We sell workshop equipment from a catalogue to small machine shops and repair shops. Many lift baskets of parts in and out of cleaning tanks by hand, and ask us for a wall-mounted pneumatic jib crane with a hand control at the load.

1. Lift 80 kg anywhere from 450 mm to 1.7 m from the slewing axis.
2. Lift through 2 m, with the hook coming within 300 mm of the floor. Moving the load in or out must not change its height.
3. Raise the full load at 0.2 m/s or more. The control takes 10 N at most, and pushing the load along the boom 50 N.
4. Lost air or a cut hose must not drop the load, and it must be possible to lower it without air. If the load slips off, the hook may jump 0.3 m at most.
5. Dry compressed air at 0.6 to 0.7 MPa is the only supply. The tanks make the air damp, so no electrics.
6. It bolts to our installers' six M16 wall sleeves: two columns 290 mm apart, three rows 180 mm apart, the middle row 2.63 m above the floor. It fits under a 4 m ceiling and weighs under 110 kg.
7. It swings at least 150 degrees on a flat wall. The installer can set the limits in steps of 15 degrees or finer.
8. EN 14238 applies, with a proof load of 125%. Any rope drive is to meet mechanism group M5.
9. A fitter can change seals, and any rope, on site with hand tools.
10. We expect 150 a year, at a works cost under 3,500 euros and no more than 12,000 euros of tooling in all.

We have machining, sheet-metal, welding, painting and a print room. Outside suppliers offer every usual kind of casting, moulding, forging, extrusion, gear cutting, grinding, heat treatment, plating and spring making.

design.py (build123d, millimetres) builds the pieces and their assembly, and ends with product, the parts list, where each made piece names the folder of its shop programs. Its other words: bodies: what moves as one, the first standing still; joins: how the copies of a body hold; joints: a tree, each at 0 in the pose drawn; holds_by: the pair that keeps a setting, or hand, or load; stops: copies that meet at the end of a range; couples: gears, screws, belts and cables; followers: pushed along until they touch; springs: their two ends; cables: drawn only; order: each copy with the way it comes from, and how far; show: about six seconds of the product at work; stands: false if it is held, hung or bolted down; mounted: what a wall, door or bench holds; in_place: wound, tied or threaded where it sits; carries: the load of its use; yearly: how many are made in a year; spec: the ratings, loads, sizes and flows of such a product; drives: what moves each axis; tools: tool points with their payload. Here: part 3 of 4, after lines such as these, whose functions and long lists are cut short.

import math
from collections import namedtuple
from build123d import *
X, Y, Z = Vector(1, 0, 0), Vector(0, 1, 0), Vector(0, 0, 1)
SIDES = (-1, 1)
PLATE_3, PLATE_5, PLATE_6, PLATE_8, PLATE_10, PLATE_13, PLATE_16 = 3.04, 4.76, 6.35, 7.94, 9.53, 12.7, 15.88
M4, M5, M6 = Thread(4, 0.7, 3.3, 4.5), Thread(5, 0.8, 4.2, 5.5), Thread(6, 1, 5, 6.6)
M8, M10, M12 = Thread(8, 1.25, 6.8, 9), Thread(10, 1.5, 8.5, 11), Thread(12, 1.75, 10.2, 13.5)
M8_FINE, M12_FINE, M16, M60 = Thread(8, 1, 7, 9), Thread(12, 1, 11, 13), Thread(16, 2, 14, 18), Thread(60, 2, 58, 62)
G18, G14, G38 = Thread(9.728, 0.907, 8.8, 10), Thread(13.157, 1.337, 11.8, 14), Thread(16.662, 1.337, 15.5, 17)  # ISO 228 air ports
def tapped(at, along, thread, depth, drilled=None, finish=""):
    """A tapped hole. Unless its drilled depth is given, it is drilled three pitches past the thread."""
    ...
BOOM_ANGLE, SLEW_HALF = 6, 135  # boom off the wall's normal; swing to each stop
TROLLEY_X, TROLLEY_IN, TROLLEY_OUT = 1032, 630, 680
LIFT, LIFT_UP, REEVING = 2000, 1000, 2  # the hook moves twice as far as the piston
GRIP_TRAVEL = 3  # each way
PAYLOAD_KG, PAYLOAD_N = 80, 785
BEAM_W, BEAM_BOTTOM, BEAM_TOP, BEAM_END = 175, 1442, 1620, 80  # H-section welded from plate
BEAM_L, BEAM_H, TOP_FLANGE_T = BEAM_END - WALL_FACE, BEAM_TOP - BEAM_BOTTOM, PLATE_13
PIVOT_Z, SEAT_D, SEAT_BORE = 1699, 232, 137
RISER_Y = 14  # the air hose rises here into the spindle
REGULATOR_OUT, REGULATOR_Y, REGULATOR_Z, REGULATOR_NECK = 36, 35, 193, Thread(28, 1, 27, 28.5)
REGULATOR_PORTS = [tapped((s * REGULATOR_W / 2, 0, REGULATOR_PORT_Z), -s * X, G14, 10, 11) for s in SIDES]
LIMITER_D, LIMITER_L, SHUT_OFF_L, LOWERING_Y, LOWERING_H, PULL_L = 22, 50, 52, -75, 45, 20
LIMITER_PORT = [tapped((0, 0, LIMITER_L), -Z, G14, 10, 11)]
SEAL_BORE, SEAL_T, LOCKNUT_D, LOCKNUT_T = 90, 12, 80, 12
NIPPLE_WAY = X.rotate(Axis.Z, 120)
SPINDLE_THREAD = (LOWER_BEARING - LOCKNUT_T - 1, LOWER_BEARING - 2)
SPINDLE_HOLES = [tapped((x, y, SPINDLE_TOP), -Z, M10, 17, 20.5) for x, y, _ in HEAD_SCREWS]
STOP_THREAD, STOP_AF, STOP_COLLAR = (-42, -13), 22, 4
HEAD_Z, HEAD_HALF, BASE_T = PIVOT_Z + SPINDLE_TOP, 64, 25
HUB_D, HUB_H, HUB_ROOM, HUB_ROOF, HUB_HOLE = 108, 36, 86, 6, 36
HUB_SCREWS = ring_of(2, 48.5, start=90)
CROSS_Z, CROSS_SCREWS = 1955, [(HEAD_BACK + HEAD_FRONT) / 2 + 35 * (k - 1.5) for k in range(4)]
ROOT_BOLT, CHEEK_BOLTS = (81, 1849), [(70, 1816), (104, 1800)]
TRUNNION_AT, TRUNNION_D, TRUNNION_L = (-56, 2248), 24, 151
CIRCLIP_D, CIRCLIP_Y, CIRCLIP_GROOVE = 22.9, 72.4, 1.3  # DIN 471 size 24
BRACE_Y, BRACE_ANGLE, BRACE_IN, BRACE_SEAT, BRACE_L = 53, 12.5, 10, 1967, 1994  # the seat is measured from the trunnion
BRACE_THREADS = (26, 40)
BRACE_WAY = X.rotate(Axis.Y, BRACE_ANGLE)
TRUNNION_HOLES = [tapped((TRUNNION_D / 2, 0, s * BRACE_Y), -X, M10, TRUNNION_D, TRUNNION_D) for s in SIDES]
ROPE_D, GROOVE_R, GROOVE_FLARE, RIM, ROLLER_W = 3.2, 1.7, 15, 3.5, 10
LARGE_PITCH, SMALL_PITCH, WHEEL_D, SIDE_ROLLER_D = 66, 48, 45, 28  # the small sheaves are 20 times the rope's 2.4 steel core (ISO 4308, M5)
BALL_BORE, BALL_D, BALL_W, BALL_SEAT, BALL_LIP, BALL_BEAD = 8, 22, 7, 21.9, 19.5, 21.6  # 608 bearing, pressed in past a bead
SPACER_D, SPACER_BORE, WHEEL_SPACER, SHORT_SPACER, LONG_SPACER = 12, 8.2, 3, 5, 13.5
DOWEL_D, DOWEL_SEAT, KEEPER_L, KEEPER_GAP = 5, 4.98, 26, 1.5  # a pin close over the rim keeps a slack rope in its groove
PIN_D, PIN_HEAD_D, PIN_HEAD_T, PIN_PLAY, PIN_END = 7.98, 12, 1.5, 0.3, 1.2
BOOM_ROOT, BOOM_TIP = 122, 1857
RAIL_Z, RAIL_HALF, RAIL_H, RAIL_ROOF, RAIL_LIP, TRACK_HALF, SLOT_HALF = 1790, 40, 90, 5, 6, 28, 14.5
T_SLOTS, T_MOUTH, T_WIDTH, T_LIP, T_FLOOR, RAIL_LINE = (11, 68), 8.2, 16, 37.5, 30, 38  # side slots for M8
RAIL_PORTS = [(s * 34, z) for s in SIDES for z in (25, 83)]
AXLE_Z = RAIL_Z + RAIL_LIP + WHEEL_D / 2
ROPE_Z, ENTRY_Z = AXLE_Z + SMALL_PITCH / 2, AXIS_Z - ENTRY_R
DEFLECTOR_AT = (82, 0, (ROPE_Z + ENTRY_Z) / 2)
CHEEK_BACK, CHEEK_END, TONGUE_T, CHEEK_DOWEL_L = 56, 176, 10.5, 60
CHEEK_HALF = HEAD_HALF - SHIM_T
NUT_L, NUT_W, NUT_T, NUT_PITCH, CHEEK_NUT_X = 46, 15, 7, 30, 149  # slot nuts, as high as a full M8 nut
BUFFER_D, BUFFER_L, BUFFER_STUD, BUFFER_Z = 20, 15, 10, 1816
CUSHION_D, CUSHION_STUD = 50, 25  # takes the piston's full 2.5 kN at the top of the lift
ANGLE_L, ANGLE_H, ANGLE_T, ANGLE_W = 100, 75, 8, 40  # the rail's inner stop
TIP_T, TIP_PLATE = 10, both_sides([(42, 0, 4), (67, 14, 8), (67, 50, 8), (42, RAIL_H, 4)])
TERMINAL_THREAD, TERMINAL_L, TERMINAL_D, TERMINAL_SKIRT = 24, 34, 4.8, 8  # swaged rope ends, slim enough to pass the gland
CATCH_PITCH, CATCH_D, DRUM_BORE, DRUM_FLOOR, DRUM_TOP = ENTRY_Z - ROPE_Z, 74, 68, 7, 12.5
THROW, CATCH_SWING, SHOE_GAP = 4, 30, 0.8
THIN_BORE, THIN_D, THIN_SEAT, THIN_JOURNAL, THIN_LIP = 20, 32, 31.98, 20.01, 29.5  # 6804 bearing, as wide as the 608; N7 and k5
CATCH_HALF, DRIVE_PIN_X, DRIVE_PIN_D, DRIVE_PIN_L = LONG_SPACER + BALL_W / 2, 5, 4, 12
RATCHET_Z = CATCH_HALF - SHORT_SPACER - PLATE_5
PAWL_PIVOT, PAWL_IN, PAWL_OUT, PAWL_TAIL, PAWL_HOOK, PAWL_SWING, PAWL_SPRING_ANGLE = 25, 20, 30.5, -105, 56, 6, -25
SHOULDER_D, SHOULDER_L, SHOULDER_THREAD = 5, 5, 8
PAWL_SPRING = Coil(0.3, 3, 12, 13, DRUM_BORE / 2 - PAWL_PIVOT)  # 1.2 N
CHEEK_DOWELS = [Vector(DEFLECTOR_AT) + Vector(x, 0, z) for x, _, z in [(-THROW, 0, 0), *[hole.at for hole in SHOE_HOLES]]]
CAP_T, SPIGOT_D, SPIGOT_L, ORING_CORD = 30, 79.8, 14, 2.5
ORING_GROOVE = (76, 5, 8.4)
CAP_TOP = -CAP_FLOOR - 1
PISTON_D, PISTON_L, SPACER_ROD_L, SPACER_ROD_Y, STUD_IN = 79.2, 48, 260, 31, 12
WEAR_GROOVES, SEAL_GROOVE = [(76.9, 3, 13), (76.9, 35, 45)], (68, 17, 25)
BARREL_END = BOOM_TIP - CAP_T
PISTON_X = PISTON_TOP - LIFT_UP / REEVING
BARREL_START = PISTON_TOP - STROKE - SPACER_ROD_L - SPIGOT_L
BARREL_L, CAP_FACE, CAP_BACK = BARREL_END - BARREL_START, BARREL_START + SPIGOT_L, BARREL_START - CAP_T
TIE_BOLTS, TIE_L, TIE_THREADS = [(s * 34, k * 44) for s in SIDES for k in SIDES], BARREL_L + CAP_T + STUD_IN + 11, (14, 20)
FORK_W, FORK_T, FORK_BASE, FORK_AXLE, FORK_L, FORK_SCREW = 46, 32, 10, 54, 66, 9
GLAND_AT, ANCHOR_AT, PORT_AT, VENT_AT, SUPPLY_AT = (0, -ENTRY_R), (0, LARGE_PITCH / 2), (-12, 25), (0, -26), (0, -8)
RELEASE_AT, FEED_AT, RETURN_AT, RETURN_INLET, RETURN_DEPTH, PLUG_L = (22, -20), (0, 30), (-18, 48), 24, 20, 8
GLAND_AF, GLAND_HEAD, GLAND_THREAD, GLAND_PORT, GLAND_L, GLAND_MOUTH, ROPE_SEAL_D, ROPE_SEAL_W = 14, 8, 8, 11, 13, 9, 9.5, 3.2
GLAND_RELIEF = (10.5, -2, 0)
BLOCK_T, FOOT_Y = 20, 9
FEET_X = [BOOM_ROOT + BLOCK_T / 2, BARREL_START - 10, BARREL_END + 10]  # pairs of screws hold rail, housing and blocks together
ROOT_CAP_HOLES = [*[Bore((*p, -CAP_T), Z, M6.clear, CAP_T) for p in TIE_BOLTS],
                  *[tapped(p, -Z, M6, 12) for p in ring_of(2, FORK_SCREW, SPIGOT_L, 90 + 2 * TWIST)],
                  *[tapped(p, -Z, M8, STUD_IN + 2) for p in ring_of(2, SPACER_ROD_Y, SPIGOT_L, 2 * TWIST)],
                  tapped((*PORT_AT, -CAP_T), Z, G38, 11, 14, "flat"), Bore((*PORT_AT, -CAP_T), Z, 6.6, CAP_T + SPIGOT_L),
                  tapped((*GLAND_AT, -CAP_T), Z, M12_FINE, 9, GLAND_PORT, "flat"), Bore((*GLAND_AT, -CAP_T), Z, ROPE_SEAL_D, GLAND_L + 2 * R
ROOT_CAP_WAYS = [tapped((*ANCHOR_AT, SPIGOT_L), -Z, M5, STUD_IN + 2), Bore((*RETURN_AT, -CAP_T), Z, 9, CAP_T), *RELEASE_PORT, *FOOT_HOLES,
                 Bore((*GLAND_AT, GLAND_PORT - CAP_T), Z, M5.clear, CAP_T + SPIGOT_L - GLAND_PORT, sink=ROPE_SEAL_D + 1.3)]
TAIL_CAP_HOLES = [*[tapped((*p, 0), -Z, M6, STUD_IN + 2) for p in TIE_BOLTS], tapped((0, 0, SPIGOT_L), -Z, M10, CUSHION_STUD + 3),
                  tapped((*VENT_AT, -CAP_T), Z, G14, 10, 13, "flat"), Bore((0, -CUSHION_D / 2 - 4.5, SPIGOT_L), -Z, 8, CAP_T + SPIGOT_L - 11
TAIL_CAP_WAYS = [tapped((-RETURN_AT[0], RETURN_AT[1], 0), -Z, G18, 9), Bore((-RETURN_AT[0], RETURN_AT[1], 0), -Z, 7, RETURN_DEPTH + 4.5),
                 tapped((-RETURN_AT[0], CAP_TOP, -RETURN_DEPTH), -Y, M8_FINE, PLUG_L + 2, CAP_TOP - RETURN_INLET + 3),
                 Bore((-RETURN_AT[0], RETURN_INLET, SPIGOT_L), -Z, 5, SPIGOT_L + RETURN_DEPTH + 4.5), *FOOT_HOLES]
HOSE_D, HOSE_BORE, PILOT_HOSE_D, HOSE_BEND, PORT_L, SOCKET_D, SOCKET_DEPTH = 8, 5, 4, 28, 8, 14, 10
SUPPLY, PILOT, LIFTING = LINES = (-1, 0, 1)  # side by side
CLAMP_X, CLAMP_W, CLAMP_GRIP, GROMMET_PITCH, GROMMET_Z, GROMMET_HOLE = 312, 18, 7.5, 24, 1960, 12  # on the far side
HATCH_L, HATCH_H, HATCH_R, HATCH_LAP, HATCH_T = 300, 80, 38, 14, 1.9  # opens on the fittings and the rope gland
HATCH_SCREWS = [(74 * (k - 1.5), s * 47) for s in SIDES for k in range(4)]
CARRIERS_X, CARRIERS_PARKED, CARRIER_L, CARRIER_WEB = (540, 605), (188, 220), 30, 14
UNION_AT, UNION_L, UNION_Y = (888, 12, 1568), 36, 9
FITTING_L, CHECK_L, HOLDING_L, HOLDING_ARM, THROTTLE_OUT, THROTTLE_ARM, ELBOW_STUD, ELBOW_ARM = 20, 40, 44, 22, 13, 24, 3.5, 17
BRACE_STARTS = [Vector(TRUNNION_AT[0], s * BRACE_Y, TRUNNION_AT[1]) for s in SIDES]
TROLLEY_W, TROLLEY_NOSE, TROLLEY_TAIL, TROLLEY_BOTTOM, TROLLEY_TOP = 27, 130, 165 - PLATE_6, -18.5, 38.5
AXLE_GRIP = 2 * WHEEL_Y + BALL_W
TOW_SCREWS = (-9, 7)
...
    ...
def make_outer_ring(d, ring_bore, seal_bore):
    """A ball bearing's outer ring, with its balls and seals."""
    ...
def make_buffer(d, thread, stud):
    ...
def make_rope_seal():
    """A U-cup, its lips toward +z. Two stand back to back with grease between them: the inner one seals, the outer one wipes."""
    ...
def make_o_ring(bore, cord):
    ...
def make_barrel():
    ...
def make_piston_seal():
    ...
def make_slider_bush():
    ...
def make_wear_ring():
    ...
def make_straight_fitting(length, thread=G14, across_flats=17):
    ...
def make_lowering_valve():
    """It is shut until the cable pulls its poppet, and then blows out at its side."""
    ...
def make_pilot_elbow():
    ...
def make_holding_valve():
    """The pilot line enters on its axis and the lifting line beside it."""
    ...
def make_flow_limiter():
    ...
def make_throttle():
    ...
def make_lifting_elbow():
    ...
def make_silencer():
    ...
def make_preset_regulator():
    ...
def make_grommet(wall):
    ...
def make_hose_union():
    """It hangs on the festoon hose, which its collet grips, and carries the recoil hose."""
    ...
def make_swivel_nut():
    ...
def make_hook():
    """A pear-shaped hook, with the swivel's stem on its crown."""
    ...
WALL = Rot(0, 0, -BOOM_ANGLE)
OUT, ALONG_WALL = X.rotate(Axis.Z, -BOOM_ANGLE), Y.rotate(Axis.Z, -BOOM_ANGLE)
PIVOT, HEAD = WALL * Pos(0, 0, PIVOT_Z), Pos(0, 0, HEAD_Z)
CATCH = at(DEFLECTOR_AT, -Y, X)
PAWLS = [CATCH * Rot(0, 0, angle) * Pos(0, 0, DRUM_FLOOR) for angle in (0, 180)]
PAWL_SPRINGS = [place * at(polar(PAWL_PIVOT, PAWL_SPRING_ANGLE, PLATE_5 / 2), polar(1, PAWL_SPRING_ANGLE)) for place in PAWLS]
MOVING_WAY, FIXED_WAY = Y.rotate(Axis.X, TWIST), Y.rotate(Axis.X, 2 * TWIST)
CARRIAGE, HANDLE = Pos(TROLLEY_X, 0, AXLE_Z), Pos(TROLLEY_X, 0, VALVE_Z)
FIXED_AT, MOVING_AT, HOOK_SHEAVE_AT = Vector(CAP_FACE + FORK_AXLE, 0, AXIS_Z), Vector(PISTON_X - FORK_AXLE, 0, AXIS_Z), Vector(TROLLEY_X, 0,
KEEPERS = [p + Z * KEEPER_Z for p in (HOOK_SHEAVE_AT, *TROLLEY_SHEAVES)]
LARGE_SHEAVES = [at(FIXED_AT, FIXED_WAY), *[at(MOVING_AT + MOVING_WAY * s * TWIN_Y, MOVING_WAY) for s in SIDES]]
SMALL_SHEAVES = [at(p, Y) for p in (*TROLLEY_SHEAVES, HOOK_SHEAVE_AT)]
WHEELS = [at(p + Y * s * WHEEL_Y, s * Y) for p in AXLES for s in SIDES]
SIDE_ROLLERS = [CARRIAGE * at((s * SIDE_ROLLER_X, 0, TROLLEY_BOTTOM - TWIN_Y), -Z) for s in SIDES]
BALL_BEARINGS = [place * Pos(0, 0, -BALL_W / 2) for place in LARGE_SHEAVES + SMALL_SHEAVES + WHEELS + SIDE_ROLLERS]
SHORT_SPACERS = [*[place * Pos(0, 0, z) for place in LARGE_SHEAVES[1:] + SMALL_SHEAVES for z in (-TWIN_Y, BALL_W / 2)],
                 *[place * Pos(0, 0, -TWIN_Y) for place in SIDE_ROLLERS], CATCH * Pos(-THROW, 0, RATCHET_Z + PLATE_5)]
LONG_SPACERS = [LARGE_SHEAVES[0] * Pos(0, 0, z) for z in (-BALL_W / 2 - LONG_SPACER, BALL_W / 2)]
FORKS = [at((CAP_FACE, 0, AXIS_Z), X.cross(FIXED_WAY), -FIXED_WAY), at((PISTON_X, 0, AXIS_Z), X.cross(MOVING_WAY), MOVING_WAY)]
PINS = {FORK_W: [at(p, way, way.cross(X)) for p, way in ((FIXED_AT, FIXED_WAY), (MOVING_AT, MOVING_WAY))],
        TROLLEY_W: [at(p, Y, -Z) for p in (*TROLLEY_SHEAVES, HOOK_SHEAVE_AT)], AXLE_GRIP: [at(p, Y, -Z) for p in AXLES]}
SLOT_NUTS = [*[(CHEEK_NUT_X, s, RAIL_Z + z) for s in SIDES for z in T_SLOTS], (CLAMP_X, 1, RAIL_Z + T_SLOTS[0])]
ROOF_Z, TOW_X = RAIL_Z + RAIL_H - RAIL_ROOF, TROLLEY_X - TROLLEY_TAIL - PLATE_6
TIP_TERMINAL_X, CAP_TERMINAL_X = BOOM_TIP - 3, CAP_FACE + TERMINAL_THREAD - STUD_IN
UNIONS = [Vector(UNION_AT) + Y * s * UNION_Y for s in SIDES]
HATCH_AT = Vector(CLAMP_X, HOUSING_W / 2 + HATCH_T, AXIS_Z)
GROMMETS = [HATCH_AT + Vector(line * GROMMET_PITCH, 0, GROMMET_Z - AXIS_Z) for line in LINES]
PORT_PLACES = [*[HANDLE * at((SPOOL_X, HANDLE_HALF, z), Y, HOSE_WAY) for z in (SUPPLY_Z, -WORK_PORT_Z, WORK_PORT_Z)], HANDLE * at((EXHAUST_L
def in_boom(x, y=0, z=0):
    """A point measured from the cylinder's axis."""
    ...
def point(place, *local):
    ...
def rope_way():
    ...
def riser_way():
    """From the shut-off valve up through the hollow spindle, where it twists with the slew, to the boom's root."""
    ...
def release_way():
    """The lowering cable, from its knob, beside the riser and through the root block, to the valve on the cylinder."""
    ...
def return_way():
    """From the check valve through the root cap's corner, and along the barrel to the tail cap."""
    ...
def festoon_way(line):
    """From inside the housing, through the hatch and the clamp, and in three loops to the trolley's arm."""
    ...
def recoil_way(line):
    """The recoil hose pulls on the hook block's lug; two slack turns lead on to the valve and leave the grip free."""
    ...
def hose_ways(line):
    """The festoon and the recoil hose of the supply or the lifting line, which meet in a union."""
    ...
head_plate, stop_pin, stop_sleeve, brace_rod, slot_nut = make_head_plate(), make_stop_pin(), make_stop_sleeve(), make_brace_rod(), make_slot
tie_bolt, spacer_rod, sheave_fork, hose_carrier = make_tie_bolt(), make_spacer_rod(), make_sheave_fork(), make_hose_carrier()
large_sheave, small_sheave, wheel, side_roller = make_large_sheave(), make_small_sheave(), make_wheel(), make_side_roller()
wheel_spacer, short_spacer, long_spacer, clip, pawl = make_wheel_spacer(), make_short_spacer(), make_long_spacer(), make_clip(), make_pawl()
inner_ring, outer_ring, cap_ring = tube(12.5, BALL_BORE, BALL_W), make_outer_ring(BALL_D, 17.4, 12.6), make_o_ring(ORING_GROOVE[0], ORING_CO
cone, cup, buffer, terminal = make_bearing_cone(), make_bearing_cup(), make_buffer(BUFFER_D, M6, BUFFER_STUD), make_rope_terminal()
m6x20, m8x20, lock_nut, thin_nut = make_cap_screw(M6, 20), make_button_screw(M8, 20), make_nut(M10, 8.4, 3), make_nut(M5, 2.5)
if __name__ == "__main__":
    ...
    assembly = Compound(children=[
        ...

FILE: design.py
        *[HEAD * Pos(x, y, BASE_T + HUB_H) * make_cap_screw(M4, 45) for x, y, _ in HUB_SCREWS],  # Hub screw
        Pos(0, 0, CROSS_Z - PLATE_13 / 2) * make_cross_plate(),  # Cross plate-1
        *[at((x, s * (HEAD_HALF + PLATE_8), CROSS_Z), s * Y) * m6x20 for s in SIDES for x in CROSS_SCREWS],  # Cross screw
        at((TRUNNION_AT[0], 0, TRUNNION_AT[1]), Y, BRACE_WAY) * make_trunnion(),  # Trunnion-1
        *[at((TRUNNION_AT[0], s * CIRCLIP_Y, TRUNNION_AT[1]), s * Y, -Z) * make_circlip() for s in SIDES],  # Circlip
        *[at(p - BRACE_WAY * BRACE_IN, BRACE_WAY) * brace_rod for p in BRACE_STARTS],  # Brace rod
        *[at(p + BRACE_WAY * BRACE_SEAT, BRACE_WAY) * tube(20, 10.5, 2) for p in BRACE_STARTS],  # Brace washer
        *[at(p + BRACE_WAY * (BRACE_SEAT + 2), BRACE_WAY) * lock_nut for p in BRACE_STARTS],  # Brace nut

        Pos(BOOM_ROOT, 0, RAIL_Z) * make_rail(),  # Rail-1
        Pos(in_boom(BOOM_ROOT)) * make_housing(),  # Housing-1
        Pos(BOOM_ROOT, 0, RAIL_Z) * make_near_cheek(),  # Near cheek-1
        Pos(BOOM_ROOT, 0, RAIL_Z) * make_far_cheek(),  # Far cheek-1
        *[at((0, y, RAIL_Z), -Y, X) * make_cheek_shim() for y in (-CHEEK_HALF, HEAD_HALF)],  # Cheek shim
        *[at((ROOT_BOLT[0], s * (HEAD_HALF + PLATE_8), ROOT_BOLT[1]), s * Y) * make_cap_screw(M12, 30) for s in SIDES],  # Root bolt
        *[at((x, s * (HEAD_HALF + PLATE_8), z), s * Y) * make_button_screw(M10, 25) for s in SIDES for x, z in CHEEK_BOLTS],  # Cheek bolt
        *[at((x, s * (T_LIP - NUT_T), z), s * Y, X) * slot_nut for x, s, z in SLOT_NUTS],  # Slot nut
        *[at((x + k * NUT_PITCH / 2, s * (RAIL_HALF + TONGUE_T), z), s * Y) * m8x20 for x, s, z in SLOT_NUTS for k in SIDES],  # Slot screw
        *[at(p - Y * CHEEK_DOWEL_L / 2, Y) * rod(BALL_BORE, CHEEK_DOWEL_L, 0.8) for p in CHEEK_DOWELS],  # Deflector pin
        at(in_boom(BOOM_ROOT + BLOCK_T), X, Y) * make_root_block(),  # Root block-1
        at((BOOM_ROOT + ANGLE_L, 0, ROOF_Z), -Y, -X) * make_rail_stop(),  # Rail stop-1
        *[at((FEET_X[0], s * FOOT_Y, ROOF_Z - ANGLE_T), -Z) * make_cap_screw(M6, 25) for s in SIDES],  # Rail stop screw
        *[at((x, s * FOOT_Y, ROOF_Z), -Z) * m6x20 for x in FEET_X[1:] for s in SIDES],  # Roof screw
        at((BOOM_TIP, 0, RAIL_Z), X, Y) * make_tip_plate(),  # Tip plate-1
        *[at((BOOM_TIP + TIP_T, y, RAIL_Z + z), X) * make_cap_screw(M6, 25) for y, z in RAIL_PORTS],  # Tip screw
        at((BOOM_ROOT + ANGLE_L, 0, BUFFER_Z), X) * buffer,  # Buffer-1
        at((BOOM_TIP, 0, BUFFER_Z), -X) * buffer,  # Buffer-2
        at(in_boom(BARREL_END - SPIGOT_L), -X) * make_buffer(CUSHION_D, M10, CUSHION_STUD),  # End cushion-1
        at((TIP_TERMINAL_X, 0, ROPE_Z), -X) * terminal,  # Rope terminal-1
        at(in_boom(CAP_TERMINAL_X, *ANCHOR_AT), X) * terminal,  # Rope terminal-2
        at((BOOM_TIP + TIP_T, 0, ROPE_Z), X) * make_nut(M5, 4.7, 1.5),  # Rope nut-1
        at((BOOM_TIP, 0, ROPE_Z), -X) * thin_nut,  # Jam nut-1
        at(in_boom(CAP_FACE, *ANCHOR_AT), X, Y) * thin_nut,  # Jam nut-2

        at(in_boom(BARREL_START), X) * make_barrel(),  # Barrel-1
        at(in_boom(BARREL_START), X, Y) * make_root_cap(),  # Root cap-1
        at(in_boom(BARREL_END), -X, -Y) * make_tail_cap(),  # Tail cap-1
        *[at(in_boom(x), way) * Pos(0, 0, sum(ORING_GROOVE[1:]) / 2) * cap_ring for x, way in ((BARREL_START, X), (BARREL_END, -X))],  # Cap O-ring
        *[at(in_boom(BARREL_END + STUD_IN, *p), -X) * tie_bolt for p in TIE_BOLTS],  # Tie bolt
        *[at(in_boom(CAP_BACK, *p), -X) * make_nut(M6, 5.2) for p in TIE_BOLTS],  # Tie nut
        *[at(in_boom(CAP_FACE - STUD_IN) + FIXED_WAY * s * SPACER_ROD_Y, X) * spacer_rod for s in SIDES],  # Spacer rod
        at(in_boom(CAP_BACK, *GLAND_AT), -X) * make_rope_gland(),  # Rope gland-1
        *[at(in_boom(CAP_BACK + GLAND_L + ROPE_SEAL_W, *GLAND_AT), way) * make_rope_seal() for way in (X, -X)],  # Rope seal
        at(in_boom(CAP_BACK, *PORT_AT), -X, Y) * make_holding_valve(),  # Holding valve-1
        at(in_boom(CAP_BACK, *RELEASE_AT), -X) * make_lowering_valve(),  # Lowering valve-1
        at(in_boom(BOOM_TIP, *VENT_AT), X, Y) * make_flow_limiter(),  # Flow limiter-1
        at(in_boom(BARREL_END, *RETURN_AT), -X, Y) * make_straight_fitting(FITTING_L, G18, 13),  # Return fitting-1
        Pos(in_boom(BARREL_END + RETURN_DEPTH, RETURN_AT[0], CAP_TOP)) * make_set_screw(M8_FINE, PLUG_L),  # Port plug-1
        at(in_boom(PISTON_X), X, MOVING_WAY) * make_piston(),  # Piston-1
        at(in_boom(PISTON_X + SEAL_GROOVE[1] + 0.5), X) * make_piston_seal(),  # Piston seal-1
        *[at(in_boom(PISTON_X + z + 0.1), X) * make_wear_ring() for _, z, _ in WEAR_GROOVES],  # Wear ring
        *[place * sheave_fork for place in FORKS],  # Sheave fork
        *[place * at((0, FORK_BASE, s * FORK_SCREW), Y) * m6x20 for place in FORKS for s in SIDES],  # Fork screw

        CATCH * make_catch_hub(),  # Catch hub-1
        CATCH * Pos(0, 0, -BALL_W / 2) * tube(23.8, THIN_BORE, BALL_W),  # Catch inner ring-1
        CATCH * Pos(0, 0, -BALL_W / 2) * make_outer_ring(THIN_D, 28.2, 23.9),  # Catch outer ring-1
        CATCH * make_catch_sheave(),  # Catch sheave-1
        CATCH * Pos(0, 0, RATCHET_Z) * make_ratchet(),  # Ratchet-1
        CATCH * at((DRIVE_PIN_X, 0, RATCHET_Z + PLATE_5), -Z) * rod(DRIVE_PIN_D, DRIVE_PIN_L, 0.4),  # Drive pin-1
        *[place * pawl for place in PAWLS],  # Pawl
        *[place * Pos(PAWL_PIVOT, 0, 0) * make_pawl_screw() for place in PAWLS],  # Pawl screw
        *[place * make_pawl_spring() for place in PAWL_SPRINGS],  # Pawl spring
        Pos(DEFLECTOR_AT) * make_catch_shoe(),  # Catch shoe-1

        *[place * large_sheave for place in LARGE_SHEAVES],  # Large sheave
        *[place * small_sheave for place in SMALL_SHEAVES],  # Small sheave
        *[place * wheel for place in WHEELS],  # Wheel
        *[place * side_roller for place in SIDE_ROLLERS],  # Side roller
        *[place * inner_ring for place in BALL_BEARINGS],  # Inner ring
        *[place * outer_ring for place in BALL_BEARINGS],  # Outer ring
        *[place * Pos(0, 0, -BALL_W / 2 - WHEEL_SPACER) * wheel_spacer for place in WHEELS],  # Wheel spacer
        *[place * short_spacer for place in SHORT_SPACERS],  # Short spacer
        *[place * long_spacer for place in LONG_SPACERS],  # Long spacer
        *[place * Pos(0, 0, -FORK_W / 2) * make_fork_pin() for place in PINS[FORK_W]],  # Fork pin
        *[place * Pos(0, 0, -TROLLEY_W / 2) * make_sheave_pin() for place in PINS[TROLLEY_W]],  # Sheave pin
        *[place * Pos(0, 0, -AXLE_GRIP / 2) * make_wheel_axle() for place in PINS[AXLE_GRIP]],  # Wheel axle
        *[place * Pos(0, 0, grip / 2 + PIN_PLAY) * clip for grip, places in PINS.items() for place in places],  # Clip

        CARRIAGE * make_trolley_body(),  # Trolley body-1
        *[place * Pos(0, 0, BALL_W / 2) * make_button_screw(M8, 25) for place in SIDE_ROLLERS],  # Roller screw
        at((TOW_X, 0, AXLE_Z), X, Y) * make_tow_arm(),  # Tow arm-1
        *[at((TOW_X, 0, AXLE_Z + z), -X) * make_sunk_screw(M5, 16) for z in TOW_SCREWS],  # Tow screw

        at(in_boom(BOOM_ROOT, *SUPPLY_AT), -X) * make_straight_fitting(FITTING_L),  # Inlet fitting-1
        at(in_boom(BOOM_ROOT + BLOCK_T, *SUPPLY_AT), X) * make_straight_fitting(FITTING_L),  # Inlet fitting-2
        Pos(in_boom(FEET_X[0], 0, CAP_TOP)) * make_set_screw(M8_FINE, PLUG_L),  # Port plug-2
        at(in_boom(BOOM_ROOT + BLOCK_T, *FEED_AT), X) * make_preset_regulator(),  # Return regulator-1
        at(in_boom(BOOM_ROOT + BLOCK_T + LIMITER_L, *FEED_AT), X) * make_straight_fitting(CHECK_L),  # Check valve-1
        at(HATCH_AT, -Y, X) * make_hatch_cover(),  # Hatch cover-1
        *[at(HATCH_AT + Vector(x, 0, z), Y) * make_hatch_screw() for x, z in HATCH_SCREWS],  # Hatch screw
        *[at(p, Y) * make_grommet(HATCH_T) for p in GROMMETS],  # Grommet
        WALL * at((0, RISER_Y, BEAM_TOP - TOP_FLANGE_T), -Z) * make_grommet(TOP_FLANGE_T),  # Riser grommet-1
        Pos(CLAMP_X, RAIL_HALF, RAIL_Z + T_SLOTS[0]) * make_hose_clamp(),  # Hose clamp-1
        *[Pos(x, 0, RAIL_Z) * hose_carrier for x in CARRIERS_X],  # Hose carrier
        *[Pos(p) * make_hose_union() for p in UNIONS],  # Hose union

        at(HOOK_SHEAVE_AT, -Y, X) * make_hook_block(),  # Hook block-1
        *[at(p - Y * KEEPER_L / 2, Y) * rod(DOWEL_D, KEEPER_L) for p in KEEPERS],  # Keeper pin
        Pos(HOOK_SHEAVE_AT + Vector(SPOOL_X, GUIDE_Y, BLOCK_LEG - GUIDE_L / 2)) * rod(DOWEL_D, GUIDE_L),  # Guide pin-1
        at(HOOK_SHEAVE_AT + Y * (BLOCK_W / 2 + PLATE_5), -Y, X) * make_hose_lug(),  # Hose lug-1
        *[at(HOOK_SHEAVE_AT + Vector(x, BLOCK_W / 2 + PLATE_5, z), Y) * make_button_screw(M4, 12) for x, z in LUG_SCREWS],  # Lug screw
        Pos(TROLLEY_X, 0, ROD_BOTTOM) * make_load_rod(),  # Load rod-1
        *[at((TROLLEY_X, -ROLL_PIN_L / 2, ROD_BOTTOM + hole.at[2]), Y) * tube(ROLL_PIN_D + 0.04, 2.4, ROLL_PIN_L) for hole in ROD_HOLES],  # Spring pin
        Pos(TROLLEY_X, 0, FLANGE_Z - PLATE_6) * make_rod_flange(),  # Rod flange-1
        at((TROLLEY_X, 0, FLANGE_Z - PLATE_6), -Z) * lock_nut,  # Flange nut-1
        at((TROLLEY_X + SPOOL_X, 0, FLANGE_Z - M6.d), -Z) * make_set_screw(M6, M6.d),  # Trim screw-1
        HANDLE * make_slider(),  # Slider-1
        *[HANDLE * Pos(0, 0, z) * make_slider_bush() for z in (SLIDER_BOTTOM + SPRING_ROOM, SLIDER_TOP - BUSH_L)],  # Slider bush
        Pos(TROLLEY_X, 0, FLANGE_Z) * make_support_spring(),  # Support spring-1
        HANDLE * make_valve_block(),  # Valve block-1
        HANDLE * make_exhaust_plate(),  # Exhaust plate-1
        *[HANDLE * at((EXHAUST_LEFT, *p), -X) * make_cap_screw(M4, 50) for p in VALVE_SCREWS],  # Valve screw
        HANDLE * Pos(0, 0, -VALVE_HALF - PLATE_5) * make_valve_cover(),  # Valve cover-1
        *[HANDLE * at((*p, -VALVE_HALF - PLATE_5), -Z) * make_sunk_screw(M4, 12) for p in COVER_SCREWS],  # Cover screw
        HANDLE * Pos(SPOOL_X, 0, 0) * make_valve_sleeve(),  # Valve sleeve-1
        *[HANDLE * Pos(SPOOL_X, 0, z) * make_o_ring(LINER_ROOT, LINER_CORD) for z in LINER_RINGS],  # Sleeve O-ring
        *[HANDLE * at((SPOOL_X, 0, s * SPOOL_HALF), s * Z) * make_sleeve_spacer() for s in SIDES],  # Sleeve spacer
        *[HANDLE * at((SPOOL_X, 0, s * SPOOL_HALF), s * Z) * tube(12, 6.4, SEAT_T) for s in SIDES],  # Spring seat
        HANDLE * Pos(SPOOL_X, 0, 0) * make_spool(),  # Spool-1
        HANDLE * Pos(SPOOL_X, 0, SPOOL_HALF - PUSH_IN) * rod(DOWEL_D, UPPER_PUSH_L),  # Upper push pin-1
        HANDLE * at((SPOOL_X, 0, PUSH_IN - SPOOL_HALF), -Z) * rod(DOWEL_D, LOWER_PUSH_L),  # Lower push pin-1
        *[HANDLE * Pos(SPOOL_X, 0, z) * make_centring_spring() for z in (-VALVE_HALF, SPOOL_HALF + SEAT_T)],  # Centring spring
        PORT_PLACES[0] * make_throttle(),  # Throttle-1
        PORT_PLACES[2] * make_lifting_elbow(),  # Lifting elbow-1
        PORT_PLACES[1] * make_pilot_elbow(),  # Pilot elbow-1
        PORT_PLACES[3] * make_silencer(),  # Silencer-1
        HANDLE * at((SLIDER_RIGHT, 0, GRIP_Z), X) * make_grip_stem(),  # Grip stem-1
        HANDLE * at((SLIDER_RIGHT + STEM_L, 0, GRIP_Z), X) * make_grip(),  # Grip-1
        Pos(TROLLEY_X, 0, SWIVEL_Z) * make_swivel_nut(),  # Swivel nut-1
        Pos(TROLLEY_X, 0, SWIVEL_Z) * make_hook(),  # Hook-1
    ])


# ---------------------------------------------------------------- product
def male(thread, z0, z1):
    return {"male": True, "d": thread.d, "pitch": thread.pitch, "from": [0, 0, z0], "to": [0, 0, z1]}


def female(bores):
    return [{"male": False, "d": b.thread.d, "pitch": b.thread.pitch, "from": b.at, "to": Vector(b.at) + b.along * b.thread_depth} for b in bores if b.thread]


def both_ends(thread, length, lengths):
    return [male(thread, 0, lengths[0]), male(thread, length - lengths[1], length)]


def unit(name, material, finish, grams, threads=()):
    return {"bought": name, "material": material, "finish": finish, "grams": grams, "threads": list(threads)}


def copies(name, first, last=None):
    """copies("Pin", 3) names Pin-1 to Pin-3, and copies("Pin", 4, 5) Pin-4 and Pin-5."""
    return [f"{name}-{k}" for k in (range(first, last + 1) if last else range(1, first + 1))]


def put(what, way=None, travel=40):
    step = {"put": [what] if isinstance(what, str) else what}
    return step if way is None else {**step, "from": way, "travel": travel}


def group(name, *steps):
    return {"group": name, "steps": list(steps)}


def roller_group(number, *spacers):
    """A sheave, wheel or roller with its bearing pressed in, and its spacers."""
    name, copy, _, place = ROLLERS[number - 1]
    axis = Plane(place).z_dir
    return group(name, put(copy), put([f"Outer ring-{number}", f"Inner ring-{number}"], axis, 15), *[put(s, axis * k, 15) for s, k in zip(spacers, SIDES)])


def pose(seconds, lift=0, trolley=0, slew=0, grip=0, swivel=0):
    passes = [*[(share * lift, LARGE_PITCH) for share in (1, 1.5, 0.5)],
              *[(rope, SMALL_PITCH) for rope in (2 * lift - trolley, -trolley, trolley - lift)], *[(s * trolley, WHEEL_D) for s in SIDES * 2]]
    rolling = {"deflection sheave": (-2 * lift, CATCH_PITCH), **{name: passing for (name, *_), passing in zip(ROLLERS, passes)}}
    turns = {name: round(math.degrees(2 * length / d)) for name, (length, d) in rolling.items()}
    return {"move": {"piston": -lift / REEVING, "trolley": trolley, "slew": slew, "grip": grip, "swivel": swivel, **turns}, "seconds": seconds}


YELLOW, BLUE_HOSE, ZINC, SILVER, BLACK = "#e3c400 paint", "#1c2f7a plastic", "zinc steel", "aluminium", "black anodised"
S235, S355, C45, STAINLESS, FREE_CUTTING = "mild steel S235", "structural steel S355", "steel C45", "stainless steel 304", "stainless steel 303"
AL, EXTRUDED, ACETAL, BRASS, NBR = "aluminium 6061-T6", "aluminium 6063-T6", "acetal (POM)", "brass C360", "rubber NBR"
ALLOY, HARD_STAINLESS = "alloy steel 42CrMo4", "stainless steel 420"  # 42CrMo4 is bought tempered to 30 HRC
PORT_STUD = [male(G14, 0, -PORT_L)]
MADE = {
    "Wall plate": (S235, YELLOW), "Top flange": (S235, YELLOW), "Bottom flange": (S235, YELLOW), "Beam web": (S235, YELLOW),
    "End plate": (S235, YELLOW), "Strut": (S235, YELLOW), "Neck": (S235, YELLOW), "Seat ring": (S235, YELLOW), "Regulator plate": (AL, SILVER), "Hanger": (AL, SILVER),
    # The casting is heat-treated before it is turned: it sees about 45 MPa at rated load and 60 MPa at the limiter's force, and yields at about 165
    "Pivot body": ("aluminium A356-T6", YELLOW), "Spindle": (C45, "blackened steel", [male(M60, *SPINDLE_THREAD), *female(SPINDLE_HOLES)]),
    "Pivot cap": (S235, ZINC), "Stop pin": (ALLOY, "blackened steel", [male(M12, *STOP_THREAD)]), "Stop sleeve": (NBR, "black rubber"),
    "Head base": (S355, YELLOW), "Head plate": (S355, YELLOW), "Hub cap": (ACETAL, "black plastic"), "Cross plate": (AL, YELLOW),
    "Trunnion": (C45, "blackened steel", female(TRUNNION_HOLES)), "Brace rod": (STAINLESS, "stainless steel", both_ends(M10, BRACE_L, BRACE_THREADS)),
    "Rail": (EXTRUDED, SILVER), "Housing": (EXTRUDED, SILVER), "Near cheek": (AL, SILVER), "Far cheek": (AL, SILVER), "Slot nut": (C45, ZINC),
    "Root block": (AL, SILVER), "Rail stop": (AL, SILVER), "Tip plate": (AL, SILVER), "Hose clamp": (AL, SILVER), "Hose carrier": ("PETG", "black plastic"),

    "Root cap": (AL, SILVER, female(ROOT_CAP_HOLES + ROOT_CAP_WAYS)), "Tail cap": (AL, SILVER, female(TAIL_CAP_HOLES + TAIL_CAP_WAYS)),
    "Tie bolt": (C45, ZINC, both_ends(M6, TIE_L, TIE_THREADS)), "Spacer rod": (C45, ZINC, [male(M8, 0, STUD_IN)]),
    "Rope gland": (BRASS, "brass", [male(M12_FINE, -GLAND_THREAD, GLAND_RELIEF[1])]), "Piston": (AL, SILVER), "Sheave fork": (AL, SILVER),
    "Large sheave": (ACETAL, "white plastic"), "Small sheave": (ACETAL, "black plastic"), "Wheel": (ACETAL, "white plastic"), "Side roller": (ACETAL, "white plastic"),
    "Short spacer": (FREE_CUTTING, "stainless steel"), "Long spacer": (FREE_CUTTING, "stainless steel"), "Fork pin": (ALLOY, "blackened steel"),
    "Sheave pin": (ALLOY, "blackened steel"), "Wheel axle": (ALLOY, "blackened steel"),
    "Trolley body": (AL, BLACK), "Tow arm": (ACETAL, "black plastic"), "Hook block": (S355, "grey paint", female(HOOK_BLOCK_HOLES)),
    "Load rod": ("hardened shaft steel", "steel", [male(*thread) for thread in ROD_THREADS]), "Rod flange": (STAINLESS, "stainless steel"), "Hose lug": (ACETAL, "black plastic"),
    "Slider": (AL, BLACK, female(SLIDER_HOLES)), "Valve block": (AL, SILVER), "Valve cover": (AL, SILVER), "Spool": (HARD_STAINLESS, "stainless steel"),
    "Valve sleeve": (HARD_STAINLESS, "stainless steel"), "Sleeve spacer": (AL, SILVER), "Cheek shim": (STAINLESS, "stainless steel"), "Hatch cover": ("aluminium 5052-H32", SILVER),
    "Centring spring": (STAINLESS, "stainless steel"), "Support spring": (STAINLESS, "stainless steel"),
    "Grip stem": ("aluminium 7075-T6", SILVER, [male(M12, -STEM_STUD, STEM_RELIEFS[0][1]), male(M12, STEM_RELIEFS[1][2], STEM_L + STEM_STUD)]), "Grip": (AL, SILVER, female(GRIP_HOLES)),
    "Exhaust plate": (AL, BLACK), "Wheel spacer": (FREE_CUTTING, "stainless steel"), "Catch sheave": (AL, SILVER), "Catch hub": (BRASS, "brass"), "Catch shoe": (AL, SILVER),
    "Ratchet": (ALLOY, "blackened steel"), "Pawl": (ALLOY, "blackened steel"), "Pawl spring": (STAINLESS, "stainless steel"),
}
STANDARD = {
    "Anchor washer": "ISO7089 M16", "Anchor bolt": "ISO4017 M16x50", "Regulator screw": "ISO4762 M6x12", "Pivot bolt": "ISO4762 M12x35",
    "Pivot cap screw": "ISO7380 M4x10", "Stop nut": "ISO7040 M12", "Head screw": "ISO4762 M10x40", "Hub screw": "ISO4762 M4x45",
    "Cross screw": "ISO4762 M6x20", "Brace washer": "ISO7089 M10", "Brace nut": "ISO7040 M10", "Root bolt": "ISO4762 M12x30",
    "Cheek bolt": "ISO7380 M10x25", "Drive pin": f"ISO2338 4x{DRIVE_PIN_L}", "Rail stop screw": "ISO4762 M6x25",
    "Roof screw": "ISO4762 M6x20", "Tip screw": "ISO4762 M6x25", "Rope nut": "ISO7040 M5", "Jam nut": "ISO4035 M5", "Cap O-ring": "ORING 76x2.5",
    "Tie nut": "ISO4032 M6", "Fork screw": "ISO4762 M6x20", "Inner ring": "BEARING 608", "Outer ring": "BEARING 608",
    "Catch inner ring": "BEARING 6804", "Catch outer ring": "BEARING 6804",
    "Clip": "DIN6799 6", "Roller screw": "ISO7380 M8x25", "Tow screw": "ISO10642 M5x16", "Keeper pin": f"ISO2338 5x{KEEPER_L}",
    "Guide pin": f"ISO2338 5x{GUIDE_L}", "Flange nut": "ISO7040 M10", "Valve screw": "ISO4762 M4x50", "Cover screw": "ISO10642 M4x12",
    "Upper push pin": f"ISO2338 5x{UPPER_PUSH_L}", "Lower push pin": f"ISO2338 5x{LOWER_PUSH_L}", "Pivot washer": "ISO7089 M12",
    "Hatch screw": "TAPPING 4.2x9.5", "Sleeve O-ring": "ORING 13.5x1.5", "Spring seat": "ISO7089 M6", "Trim screw": "ISO4026 M6x6", "Lug screw": "ISO7380 M4x12",
}
BOUGHT = {
    "Slot screw": {"bought": "ISO7380 M8x20", "finish": ZINC},
    "Hanger screw": {"bought": "ISO7380 M8x20", "finish": ZINC},
    "Filter regulator": unit("filter regulator G1/4 with gauge, 0.05 to 0.85 MPa", "aluminium A380", "light grey paint", 260, [male(REGULATOR_NECK, 0, 14), *female(REGULATOR_PORTS)]),
    "Panel nut": unit("regulator panel nut M28x1", ACETAL, "black plastic", 4, female([tapped((0, 0, 0), Z, REGULATOR_NECK, 6)])),
    "Coupling plug": unit("elbow coupling plug G1/4", BRASS, "chrome", 40, PORT_STUD),
    "Force limiter": unit("tamper-proof in-line pressure regulator G1/4, preset to 0.55 MPa", AL, SILVER, 55, [*PORT_STUD, *female(LIMITER_PORT)]),
    "Shut-off valve": unit("venting 3/2 stop valve G1/4 with latching, lockable palm button and 8 mm push-in socket", "aluminium A380", "red paint", 130, PORT_STUD),
    "Pull knob": unit("pull cable with knob and M8x1 bush, 2.3 m long in a 4 mm sheath", BRASS, "chrome", 60, [male(M8_FINE, 0, PORT_L)]),
    "Lowering valve": unit("normally shut poppet valve G1/8 with a fixed 0.8 orifice, opened by a pull cable in a 4 mm sheath", BRASS, "chrome", 55, [male(G18, 0, -PORT_L)]),
    "Return regulator": unit("in-line low-pressure regulator G1/4, set to 0.04 MPa", AL, SILVER, 55, [*PORT_STUD, *female(LIMITER_PORT)]),
    "Port plug": unit("taper screw plug DIN 906 M8x1", BRASS, "brass", 2.5, [male(M8_FINE, 0, -PLUG_L)]),
    "Return fitting": unit("push-in fitting G1/8 for 8 mm hose", BRASS, "chrome", 14, [male(G18, 0, -PORT_L)]),
    "Check valve": unit("check valve G1/4 with 8 mm push-in socket", BRASS, "chrome", 40, PORT_STUD),
    "Bearing cup": unit("tapered roller bearing 30212, 60x110x23.75", "bearing steel 100Cr6", "steel", 300),
    "Bearing cone": unit("tapered roller bearing 30212, 60x110x23.75", "bearing steel 100Cr6", "steel", 590),
    "Shaft seal": unit("radial shaft seal 90x110x12", NBR, "black rubber", 60),
    "Grease nipple": unit("grease nipple DIN 71412 A M6", S235, ZINC, 3, [male(M6, 0, -6)]),
    "Bearing nut": unit("self-locking bearing nut M60x2", C45, "steel", 190, female([tapped((0, 0, 0), Z, M60, LOCKNUT_T)])),
    "Circlip": {**unit("circlip DIN 471 24x1.2", "spring steel", "blackened steel", 2), "flexible": True},
    "End cushion": unit("rubber buffer 50x15 with M10 stud", "rubber NR", "black rubber", 70, [male(M10, 0, -CUSHION_STUD)]),
    "Buffer": unit("rubber buffer 20x15 with M6 stud", "rubber NR", "black rubber", 10, [male(M6, 0, -BUFFER_STUD)]),
    "Rope terminal": unit("swage stud M5 for 2.4 mm wire rope, with a skirt for its 3.2 coat", "stainless steel 316", "stainless steel", 8, [male(M5, 0, -TERMINAL_THREAD)]),
    "Rope seal": unit("polyurethane U-cup for cable cylinders, 3.2x9.5x3.2", "TPU", "blue rubber", 0.2),
    "Deflector pin": unit(f"hardened dowel pin ISO 8734 8x{CHEEK_DOWEL_L}", "bearing steel 100Cr6", "steel", 23),
    "Pawl screw": unit("shoulder screw 5x5, M4", ALLOY, "blackened steel", 3, [male(M4, 0, -SHOULDER_THREAD)]),
    "Holding valve": unit("soft-seated pilot-operated holding valve G3/8 with built-in one-way throttle for lowering, 8 and 4 mm push-in sockets, 1 MPa", BRASS, "chrome", 130, [male(G38, 0, -PORT_L)]),
    "Flow limiter": unit("relief valve G1/4 with silencer and a 3 mm seat, set to 0.05 MPa", BRASS, "steel", 55, PORT_STUD),
    "Barrel": unit(f"honed and hard-anodised pneumatic cylinder tube, bore 80 H11, wall 3, {BARREL_L:.0f} long, ends chamfered", EXTRUDED, SILVER, 2850),
    "Piston seal": unit("low-friction double-acting pneumatic lip seal 80x68x7.5", NBR, "black rubber", 10),
    "Wear ring": {**unit("PTFE guide tape 9.8x1.5, cut for an 80 bore", "PTFE", "brown plastic", 8), "flexible": True},
    "Inlet fitting": unit("push-in fitting G1/4 for 8 mm hose", BRASS, "chrome", 22, PORT_STUD),
    "Pilot elbow": unit("push-in elbow M5 for 4 mm hose", BRASS, "chrome", 5, [male(M5, 0, -ELBOW_STUD)]),
    "Grommet": unit("grommet 8x12 for a 2 wall", "rubber EPDM", "black rubber", 1),
    "Riser grommet": unit("grommet 8x12 for a 12.7 wall", "rubber EPDM", "black rubber", 1.5),
    "Hose union": unit("push-in union for 8 mm hose", BRASS, "chrome", 18),
    "Spring pin": unit("spring pin ISO 8752 4x26", "spring steel", "blackened steel", 2),
    "Slider bush": unit("linear ball bearing KH1228, 12x19x28, without seals", "bearing steel 100Cr6", "steel", 19),
    "Throttle": unit("one-way elbow throttle G1/4 with locking knob and 8 mm push-in socket", BRASS, "steel", 35, PORT_STUD),
    "Lifting elbow": unit("push-in elbow G1/4 for 8 mm hose", BRASS, "chrome", 30, PORT_STUD),
    "Silencer": unit("elbow exhaust silencer G1/4", "HDPE", "#b4ccd4 plastic", 35, PORT_STUD),
    "Swivel nut": unit("latched swivel hook M10, 250 kg", "stainless steel 316", "stainless steel", 95, female(SWIVEL_HOLES)),
    "Hook": unit("latched swivel hook M10, 250 kg", "stainless steel 316", "stainless steel", 95),
}
ROLLERS = list(zip(
    ["fixed sheave", "first piston sheave", "second piston sheave", "inner trolley sheave", "outer trolley sheave", "hook sheave",
     "inner near wheel", "inner far wheel", "outer near wheel", "outer far wheel", "inner side roller", "outer side roller"],
    copies("Large sheave", 3) + copies("Small sheave", 3) + copies("Wheel", 4) + copies("Side roller", 2),
    ["boom"] + ["piston"] * 2 + ["trolley"] * 2 + ["block"] + ["trolley"] * 6,
    LARGE_SHEAVES + SMALL_SHEAVES + WHEELS + SIDE_ROLLERS))
CARRIERS = list(zip(["inner carrier", "outer carrier"], copies("Hose carrier", 2), CARRIERS_X, [(x - parked) / TROLLEY_IN for x, parked in zip(CARRIERS_X, CARRIERS_PARKED)]))
SEATS = list(zip(["lower spring seat", "upper spring seat"], copies("Spring seat", 2), SIDES))
FLYWEIGHTS = list(zip(["first pawl", "second pawl"], copies("Pawl", 2), PAWLS, copies("Pawl spring", 2), PAWL_SPRINGS))
SLEW_RANGE = [s * SLEW_HALF - BOOM_ANGLE for s in SIDES]
PISTON_RANGE = [(LIFT_UP - LIFT) / REEVING, LIFT_UP / REEVING]
HOOK_SEAT = (TROLLEY_X, 0, SWIVEL_Z + HOOK_BOWL_Z - HOOK_BOWL_R + HOOK_WIRE / 2)

product = {
    "name": "Wall-mounted pneumatic balancing jib crane, 80 kg",
    "yearly": 150,
    "pieces": {
        **{name: {"folder": name.lower().replace(" ", "_"), **dict(zip(("material", "finish", "threads"), words))} for name, words in MADE.items()},
        **{name: {"bought": standard} for name, standard in STANDARD.items()},
        **BOUGHT,
    },
    "bodies": {
        "bracket": ["Wall plate-1"],
        "boom": ["Spindle-1", *copies("Bearing cone", 2), "Bearing nut-1", "Stop pin-3", "Stop sleeve-3", "Stop nut-3", "Head base-1", *copies("Head plate", 2),
                 *copies("Head screw", 8), "Hub cap-1", *copies("Hub screw", 2), "Cross plate-1", *copies("Cross screw", 8), "Trunnion-1", *copies("Brace rod", 2),
                 *copies("Brace washer", 2), *copies("Brace nut", 2), "Rail-1", "Housing-1", "Near cheek-1", "Far cheek-1", *copies("Root bolt", 2),
                 *copies("Cheek bolt", 4), *copies("Slot nut", 5), *copies("Slot screw", 10), *copies("Deflector pin", 3), "Root block-1", "Rail stop-1",
                 *copies("Rail stop screw", 2), *copies("Roof screw", 4), "Tip plate-1", *copies("Tip screw", 4), *copies("Buffer", 2), *copies("Rope terminal", 2),
                 "Rope nut-1", *copies("Jam nut", 2), "Barrel-1", "Root cap-1", "Tail cap-1", *copies("Cap O-ring", 2), *copies("Tie bolt", 4), *copies("Tie nut", 4),
                 *copies("Spacer rod", 2), "Rope gland-1", *copies("Rope seal", 2), "Holding valve-1", "Flow limiter-1", "Sheave fork-1", *copies("Fork screw", 2),
                 "Inner ring-1", *copies("Long spacer", 2), "Fork pin-1", "Clip-1", *copies("Inlet fitting", 2), *copies("Grommet", 3), "Hose clamp-1",
                 "Hatch cover-1", *copies("Hatch screw", 8), *copies("Cheek shim", 2), *copies("Circlip", 2), "End cushion-1", "Catch shoe-1", "Short spacer-13",
                 "Lowering valve-1", "Return regulator-1", "Check valve-1", "Return fitting-1", *copies("Port plug", 2)],
        "catch": ["Catch hub-1", "Catch inner ring-1", "Ratchet-1", "Drive pin-1"],
        "deflection sheave": ["Catch sheave-1", "Catch outer ring-1", *copies("Pawl screw", 2), *copies("Pawl spring", 2)],
        **{name: [copy] for name, copy, *_ in FLYWEIGHTS},
        "piston": ["Piston-1", "Piston seal-1", *copies("Wear ring", 2), "Sheave fork-2", *copies("Fork screw", 3, 4), *copies("Inner ring", 2, 3),
                   *copies("Short spacer", 4), "Fork pin-2", "Clip-2"],
        "trolley": ["Trolley body-1", "Tow arm-1", *copies("Tow screw", 2), *copies("Roller screw", 2), *copies("Inner ring", 4, 5), *copies("Inner ring", 7, 12),
                    *copies("Short spacer", 5, 8), *copies("Short spacer", 11, 12), *copies("Sheave pin", 2), *copies("Wheel axle", 2), *copies("Clip", 3, 4),
                    *copies("Clip", 6, 7), *copies("Keeper pin", 2, 3), *copies("Wheel spacer", 4),
                    *copies("Hose union", 2)],
        "block": ["Hook block-1", "Keeper pin-1", "Guide pin-1", "Inner ring-6", *copies("Short spacer", 9, 10), "Sheave pin-3", "Clip-5", "Load rod-1",
                  *copies("Spring pin", 2), "Rod flange-1", "Flange nut-1", "Swivel nut-1", "Spool-1", "Upper push pin-1", "Lower push pin-1",
                  "Trim screw-1", "Hose lug-1", *copies("Lug screw", 2)],
        "grip": ["Slider-1", *copies("Slider bush", 2), "Valve block-1", *copies("Valve screw", 4), "Valve cover-1", *copies("Cover screw", 2), "Throttle-1", "Lifting elbow-1",
                 "Silencer-1", "Grip stem-1", "Grip-1", "Support spring-1", *copies("Centring spring", 2), "Valve sleeve-1",
                 *copies("Sleeve O-ring", 4), *copies("Sleeve spacer", 2), "Pilot elbow-1", "Exhaust plate-1"],
        **{name: [copy] for name, copy, _ in SEATS},
        "hook": ["Hook-1"],
        **{name: [copy] for name, copy, _, _ in CARRIERS},
        **{name: [copy, f"Outer ring-{k}"] for k, (name, copy, _, _) in enumerate(ROLLERS, 1)},
    },
    "joins": [
        # Every thread that has no self-locking nut goes in with medium thread lock, which seals the plugs; the air fittings seal on their own rings
        # The spring pins' holes are drilled through both pieces once these are screwed together
        # MAG fillet welds
        *[[a, b, "weld"] for a, b in [
            ("Beam web-1", "Top flange-1"), ("Beam web-1", "Bottom flange-1"), ("Top flange-1", "Wall plate-1"), ("Bottom flange-1", "Wall plate-1"),
            ("Beam web-1", "Wall plate-1"), ("End plate-1", "Top flange-1"), ("End plate-1", "Bottom flange-1"), ("End plate-1", "Beam web-1"),
            ("Strut-1", "Wall plate-1"), ("Strut-1", "Bottom flange-1"), ("Neck-1", "Top flange-1"), ("Seat ring-1", "Neck-1"),
            ("Head plate-1", "Head base-1"), ("Head plate-2", "Head base-1")]],
        *[[cup, "Pivot body-1", "press"] for cup in [*copies("Bearing cup", 2), "Shaft seal-1"]],
        *[[cone, "Spindle-1", "press"] for cone in copies("Bearing cone", 2)],
        *[[f"Outer ring-{k}", copy, "press"] for k, (_, copy, _, _) in enumerate(ROLLERS, 1)],
        *[[pin, "Hook block-1", "press"] for pin in ("Keeper pin-1", "Guide pin-1", "Spring pin-2")], ["Spring pin-1", "Swivel nut-1", "press"],
        *[[pin, "Trolley body-1", "press"] for pin in copies("Keeper pin", 2, 3)],
        *[[pin, "Spool-1", "glue"] for pin in ("Upper push pin-1", "Lower push pin-1")],  # retaining compound: a press would swell the lands
        *[[bush, "Slider-1", "press"] for bush in copies("Slider bush", 2)],
        ["Catch outer ring-1", "Catch sheave-1", "press"], ["Catch inner ring-1", "Catch hub-1", "press"], ["Drive pin-1", "Catch hub-1", "press"],
        *[[pin, "Catch shoe-1", "press"] for pin in copies("Deflector pin", 2, 3)],
    ],
    "joints": [
        {"name": "slew", "type": "hinge", "on": "bracket", "moves": "boom", "at": (0, 0, PIVOT_Z), "axis": Z, "range": SLEW_RANGE},
        {"name": "trolley", "type": "slide", "on": "boom", "moves": "trolley", "at": CARRIAGE.position, "axis": X, "range": [-TROLLEY_IN, TROLLEY_OUT]},
        {"name": "lift", "type": "cord", "on": "trolley", "moves": "block", "at": point(CARRIAGE, SMALL_PITCH / 2, 0, 0), "axis": -Z, "range": [-LIFT_UP, LIFT - LIFT_UP]},
        {"name": "swivel", "type": "hinge", "on": "block", "moves": "hook", "at": (TROLLEY_X, 0, SWIVEL_Z), "axis": Z},
        {"name": "grip", "type": "slide", "on": "block", "moves": "grip", "at": HANDLE.position, "axis": Z, "range": [-GRIP_TRAVEL, GRIP_TRAVEL]},
        {"name": "piston", "type": "slide", "on": "boom", "moves": "piston", "at": in_boom(PISTON_X), "axis": X, "range": PISTON_RANGE},
        *[{"name": name, "type": "slide", "on": "boom", "moves": name, "at": (x, 0, RAIL_Z + RAIL_LIP), "axis": X,
           "range": [-TROLLEY_IN * share, TROLLEY_OUT * share]} for name, _, x, share in CARRIERS],
        *[{"name": name, "type": "slide", "on": "grip", "moves": name, "at": point(HANDLE, SPOOL_X, 0, s * SPOOL_HALF), "axis": s * Z, "range": [0, GRIP_TRAVEL]}
          for name, _, s in SEATS],
        {"name": "catch", "type": "hinge", "on": "boom", "moves": "catch", "at": CHEEK_DOWELS[0], "axis": Y, "range": [0, CATCH_SWING], "holds_by": "load"},
        {"name": "deflection sheave", "type": "hinge", "on": "catch", "moves": "deflection sheave", "at": DEFLECTOR_AT, "axis": Y},
        *[{"name": name, "type": "hinge", "on": body, "moves": name, "at": place.position, "axis": Plane(place).z_dir} for name, _, body, place in ROLLERS],
        *[{"name": name, "type": "hinge", "on": "deflection sheave", "moves": name, "at": point(place, PAWL_PIVOT, 0, PLATE_5 / 2), "axis": -Y, "range": [0, PAWL_SWING]}
          for name, _, place, *_ in FLYWEIGHTS],
    ],
    "stops": [
        *[{"joint": "slew", "at": end, "between": ["Stop sleeve-3", sleeve]} for end, sleeve in zip(SLEW_RANGE, copies("Stop sleeve", 2))],
        {"joint": "trolley", "at": -TROLLEY_IN, "between": ["Tow arm-1", "Buffer-1"]},
        {"joint": "trolley", "at": TROLLEY_OUT, "between": ["Trolley body-1", "Buffer-2"]},
        {"joint": "piston", "at": PISTON_RANGE[0], "between": ["Piston-1", "Spacer rod-1"]},
        {"joint": "piston", "at": PISTON_RANGE[1], "between": ["Piston-1", "End cushion-1"]},
        {"joint": "grip", "at": -GRIP_TRAVEL, "between": ["Slider-1", "Rod flange-1"]},
        {"joint": "grip", "at": GRIP_TRAVEL, "between": ["Slider-1", "Hook block-1"]},
        {"joint": "catch", "at": CATCH_SWING, "between": ["Catch sheave-1", "Catch shoe-1"]},
        *[{"joint": name, "at": end, "between": [copy, other]} for name, copy, *_ in FLYWEIGHTS for end, other in ((0, "Catch sheave-1"), (PAWL_SWING, "Ratchet-1"))],
    ],
    "followers": [{"joint": name, "between": [copy, "Spool-1"], "toward": -1} for name, copy, _ in SEATS],
    "couples": [
        {"follows": "lift", "drive": "piston", "ratio": -REEVING, "cable": True},
        # The carriers are towed as their loops come taut and are pushed back by the trolley, at no fixed ratio
        *[{"follows": name, "drive": "trolley", "ratio": share, "cable": True} for name, _, _, share in CARRIERS],
    ],
    # At the limiter's 0.55 MPa, against 0.05 MPa behind the piston, the 80 bore gives 2,510 N, less 7% friction. The hook gets half of it,
    # 1.5 times its rating, at twice the speed. The throttles are set to this speed; the hoses let the rated load rise at 70% of it.
    "drives": [{"joint": "piston", "by": ["Barrel-1", "Piston-1"], "rated": 2330, "peak": 2330, "speed": 160}],
    "tools": [{"on": "Hook-1", "at": HOOK_SEAT, "payload_kg": PAYLOAD_KG}],
    "carries": [{"on": ["Hook-1"], "newtons": PAYLOAD_N}],
    "springs": [
        {"copy": "Support spring-1", "from": ["block", (TROLLEY_X, 0, FLANGE_Z)], "to": ["grip", (TROLLEY_X, 0, FLANGE_Z + SUPPORT_SPRING.fitted)]},
        *[{"copy": copy, "from": [name, point(HANDLE, SPOOL_X, 0, s * (SPOOL_HALF + SEAT_T))], "to": ["grip", point(HANDLE, SPOOL_X, 0, s * VALVE_HALF)]}
          for (name, _, s), copy in zip(SEATS, copies("Centring spring", 2))],
        *[{"copy": spring, "from": [name, seat.position], "to": ["deflection sheave", point(seat, 0, 0, PAWL_SPRING.fitted)]} for name, _, _, spring, seat in FLYWEIGHTS],
    ],
    # There is no electric supply. Air, 0.6 to 0.7 MPa and 220 l/min at full speed, in polyurethane hose: 8 x 6, the lifting line 8 x 5, the pilot line 4 x 2.5.
    #   plant's hose > filter regulator > force limiter > shut-off valve > riser > root block > supply line > throttle > handle valve
    #   grip raised: supply > lifting line > holding valve, in its free direction > cylinder
    #   grip lowered: supply > pilot line, which opens the holding valve; cylinder > holding valve and its throttle > lifting line > handle valve > silencer
    #   grip let go: the pilot line is vented and the holding valve traps the cylinder's air, even if the supply fails or a hose bursts; the load
    #     hangs on that air as on a soft spring. The bleed takes the spool's leakage, but leaves the lifting line charged between two touches
    #   return: root block > return regulator > check valve > room behind the piston > flow limiter. Its 200 N pay the rope out to the empty hook,
    #     and the limiter's seat keeps the empty hook under 0.45 m/s
    #   stop and lock-out: the shut-off valve vents riser, supply and pilot line, so the holding valve shuts wherever the spool stands
    #   lowering without air, and venting for service: cylinder > lowering valve, which the knob's cable opens; 30 mm/s at most
    "cables": [
        {"d": ROPE_D, "finish": "stainless steel", "through": rope_way()},  # 7x19, 2.4 mm under a nylon coat, 4.1 kN: 10 times its working tension
        {"d": HOSE_D, "finish": BLUE_HOSE, "through": riser_way()},
        {"d": PILOT_HOSE_D, "finish": "black plastic", "through": release_way()},
        {"d": HOSE_D, "finish": "black plastic", "through": return_way()},
        {"d": PILOT_HOSE_D, "finish": BLUE_HOSE,
         "through": [*festoon_way(PILOT), *[["trolley", Vector(UNION_AT) - Z * s * UNION_L / 2, -Z] for s in SIDES], *recoil_way(PILOT)]},
        *[{"d": HOSE_D, "finish": BLUE_HOSE, "through": way} for line in (SUPPLY, LIFTING) for way in hose_ways(line)],
    ],
    # The rope comes with both terminals swaged and proof-loaded. It is led through gland, seals and root cap and reeved on the bench; then the barrel
    # is slid over the piston and onto the cap. It is laid into the other sheaves as they go in.
    # The return hose goes into the housing with the cylinder. The hoses are plugged in through the open hatch.
    "order": [
        put("Wall plate-1"),
        group("beam", put("Beam web-1"), put("Bottom flange-1", -Z), put("Top flange-1", Z)),
        put("@beam", OUT), put("End plate-1", OUT), put("Strut-1", (OUT - Z).normalized(), 80),
        group("seat", put("Seat ring-1"), put("Neck-1", -Z)), put("@seat", Z),
        put("Riser grommet-1", -Z, 20), put(copies("Anchor washer", 6), OUT), put(copies("Anchor bolt", 6), OUT, 80),
        put("Hanger-1", OUT), put(copies("Hanger screw", 2), OUT),
        put("Regulator plate-1", OUT), put(copies("Regulator screw", 2), OUT), put("Pull knob-1", -Z),
        group("air unit", put("Filter regulator-1"), put("Coupling plug-1", -ALONG_WALL), put("Force limiter-1", ALONG_WALL), put("Shut-off valve-1", ALONG_WALL)),
        put("@air unit", -Z, 110), put("Panel nut-1", Z, 50),
        group("pivot", put("Pivot body-1"), put(["Bearing cup-2", "Bearing cone-2"], Z, 60), put("Shaft seal-1", Z), put("Spindle-1", Z, 140),
              put(["Bearing cup-1", "Bearing cone-1"], -Z, 60), put("Bearing nut-1", -Z), put("Pivot cap-1", -Z), put(copies("Pivot cap screw", 4), -Z),
              put("Grease nipple-1", NIPPLE_WAY.rotate(Axis.Z, -BOOM_ANGLE)), put(copies("Stop sleeve", 2), Z), put(copies("Stop pin", 2), Z, 70), put(copies("Stop nut", 2), -Z)),
        put("@pivot", Z, 100), put(copies("Pivot washer", 6), Z), put(copies("Pivot bolt", 6), Z),
        group("head", put("Head base-1"), put("Head plate-1", -Y), put("Head plate-2", Y), put("Stop sleeve-3", -Z), put("Stop pin-3", -Z, 70), put("Stop nut-3", Z)),
        put("@head", Z), put(copies("Head screw", 8), Z, 50), put("Hub cap-1", Z), put(copies("Hub screw", 2), Z, 50),
        put("Cross plate-1", -X, 140), put(copies("Cross screw", 4), -Y), put(copies("Cross screw", 5, 8), Y),
        group("boom",
              put("Housing-1"),
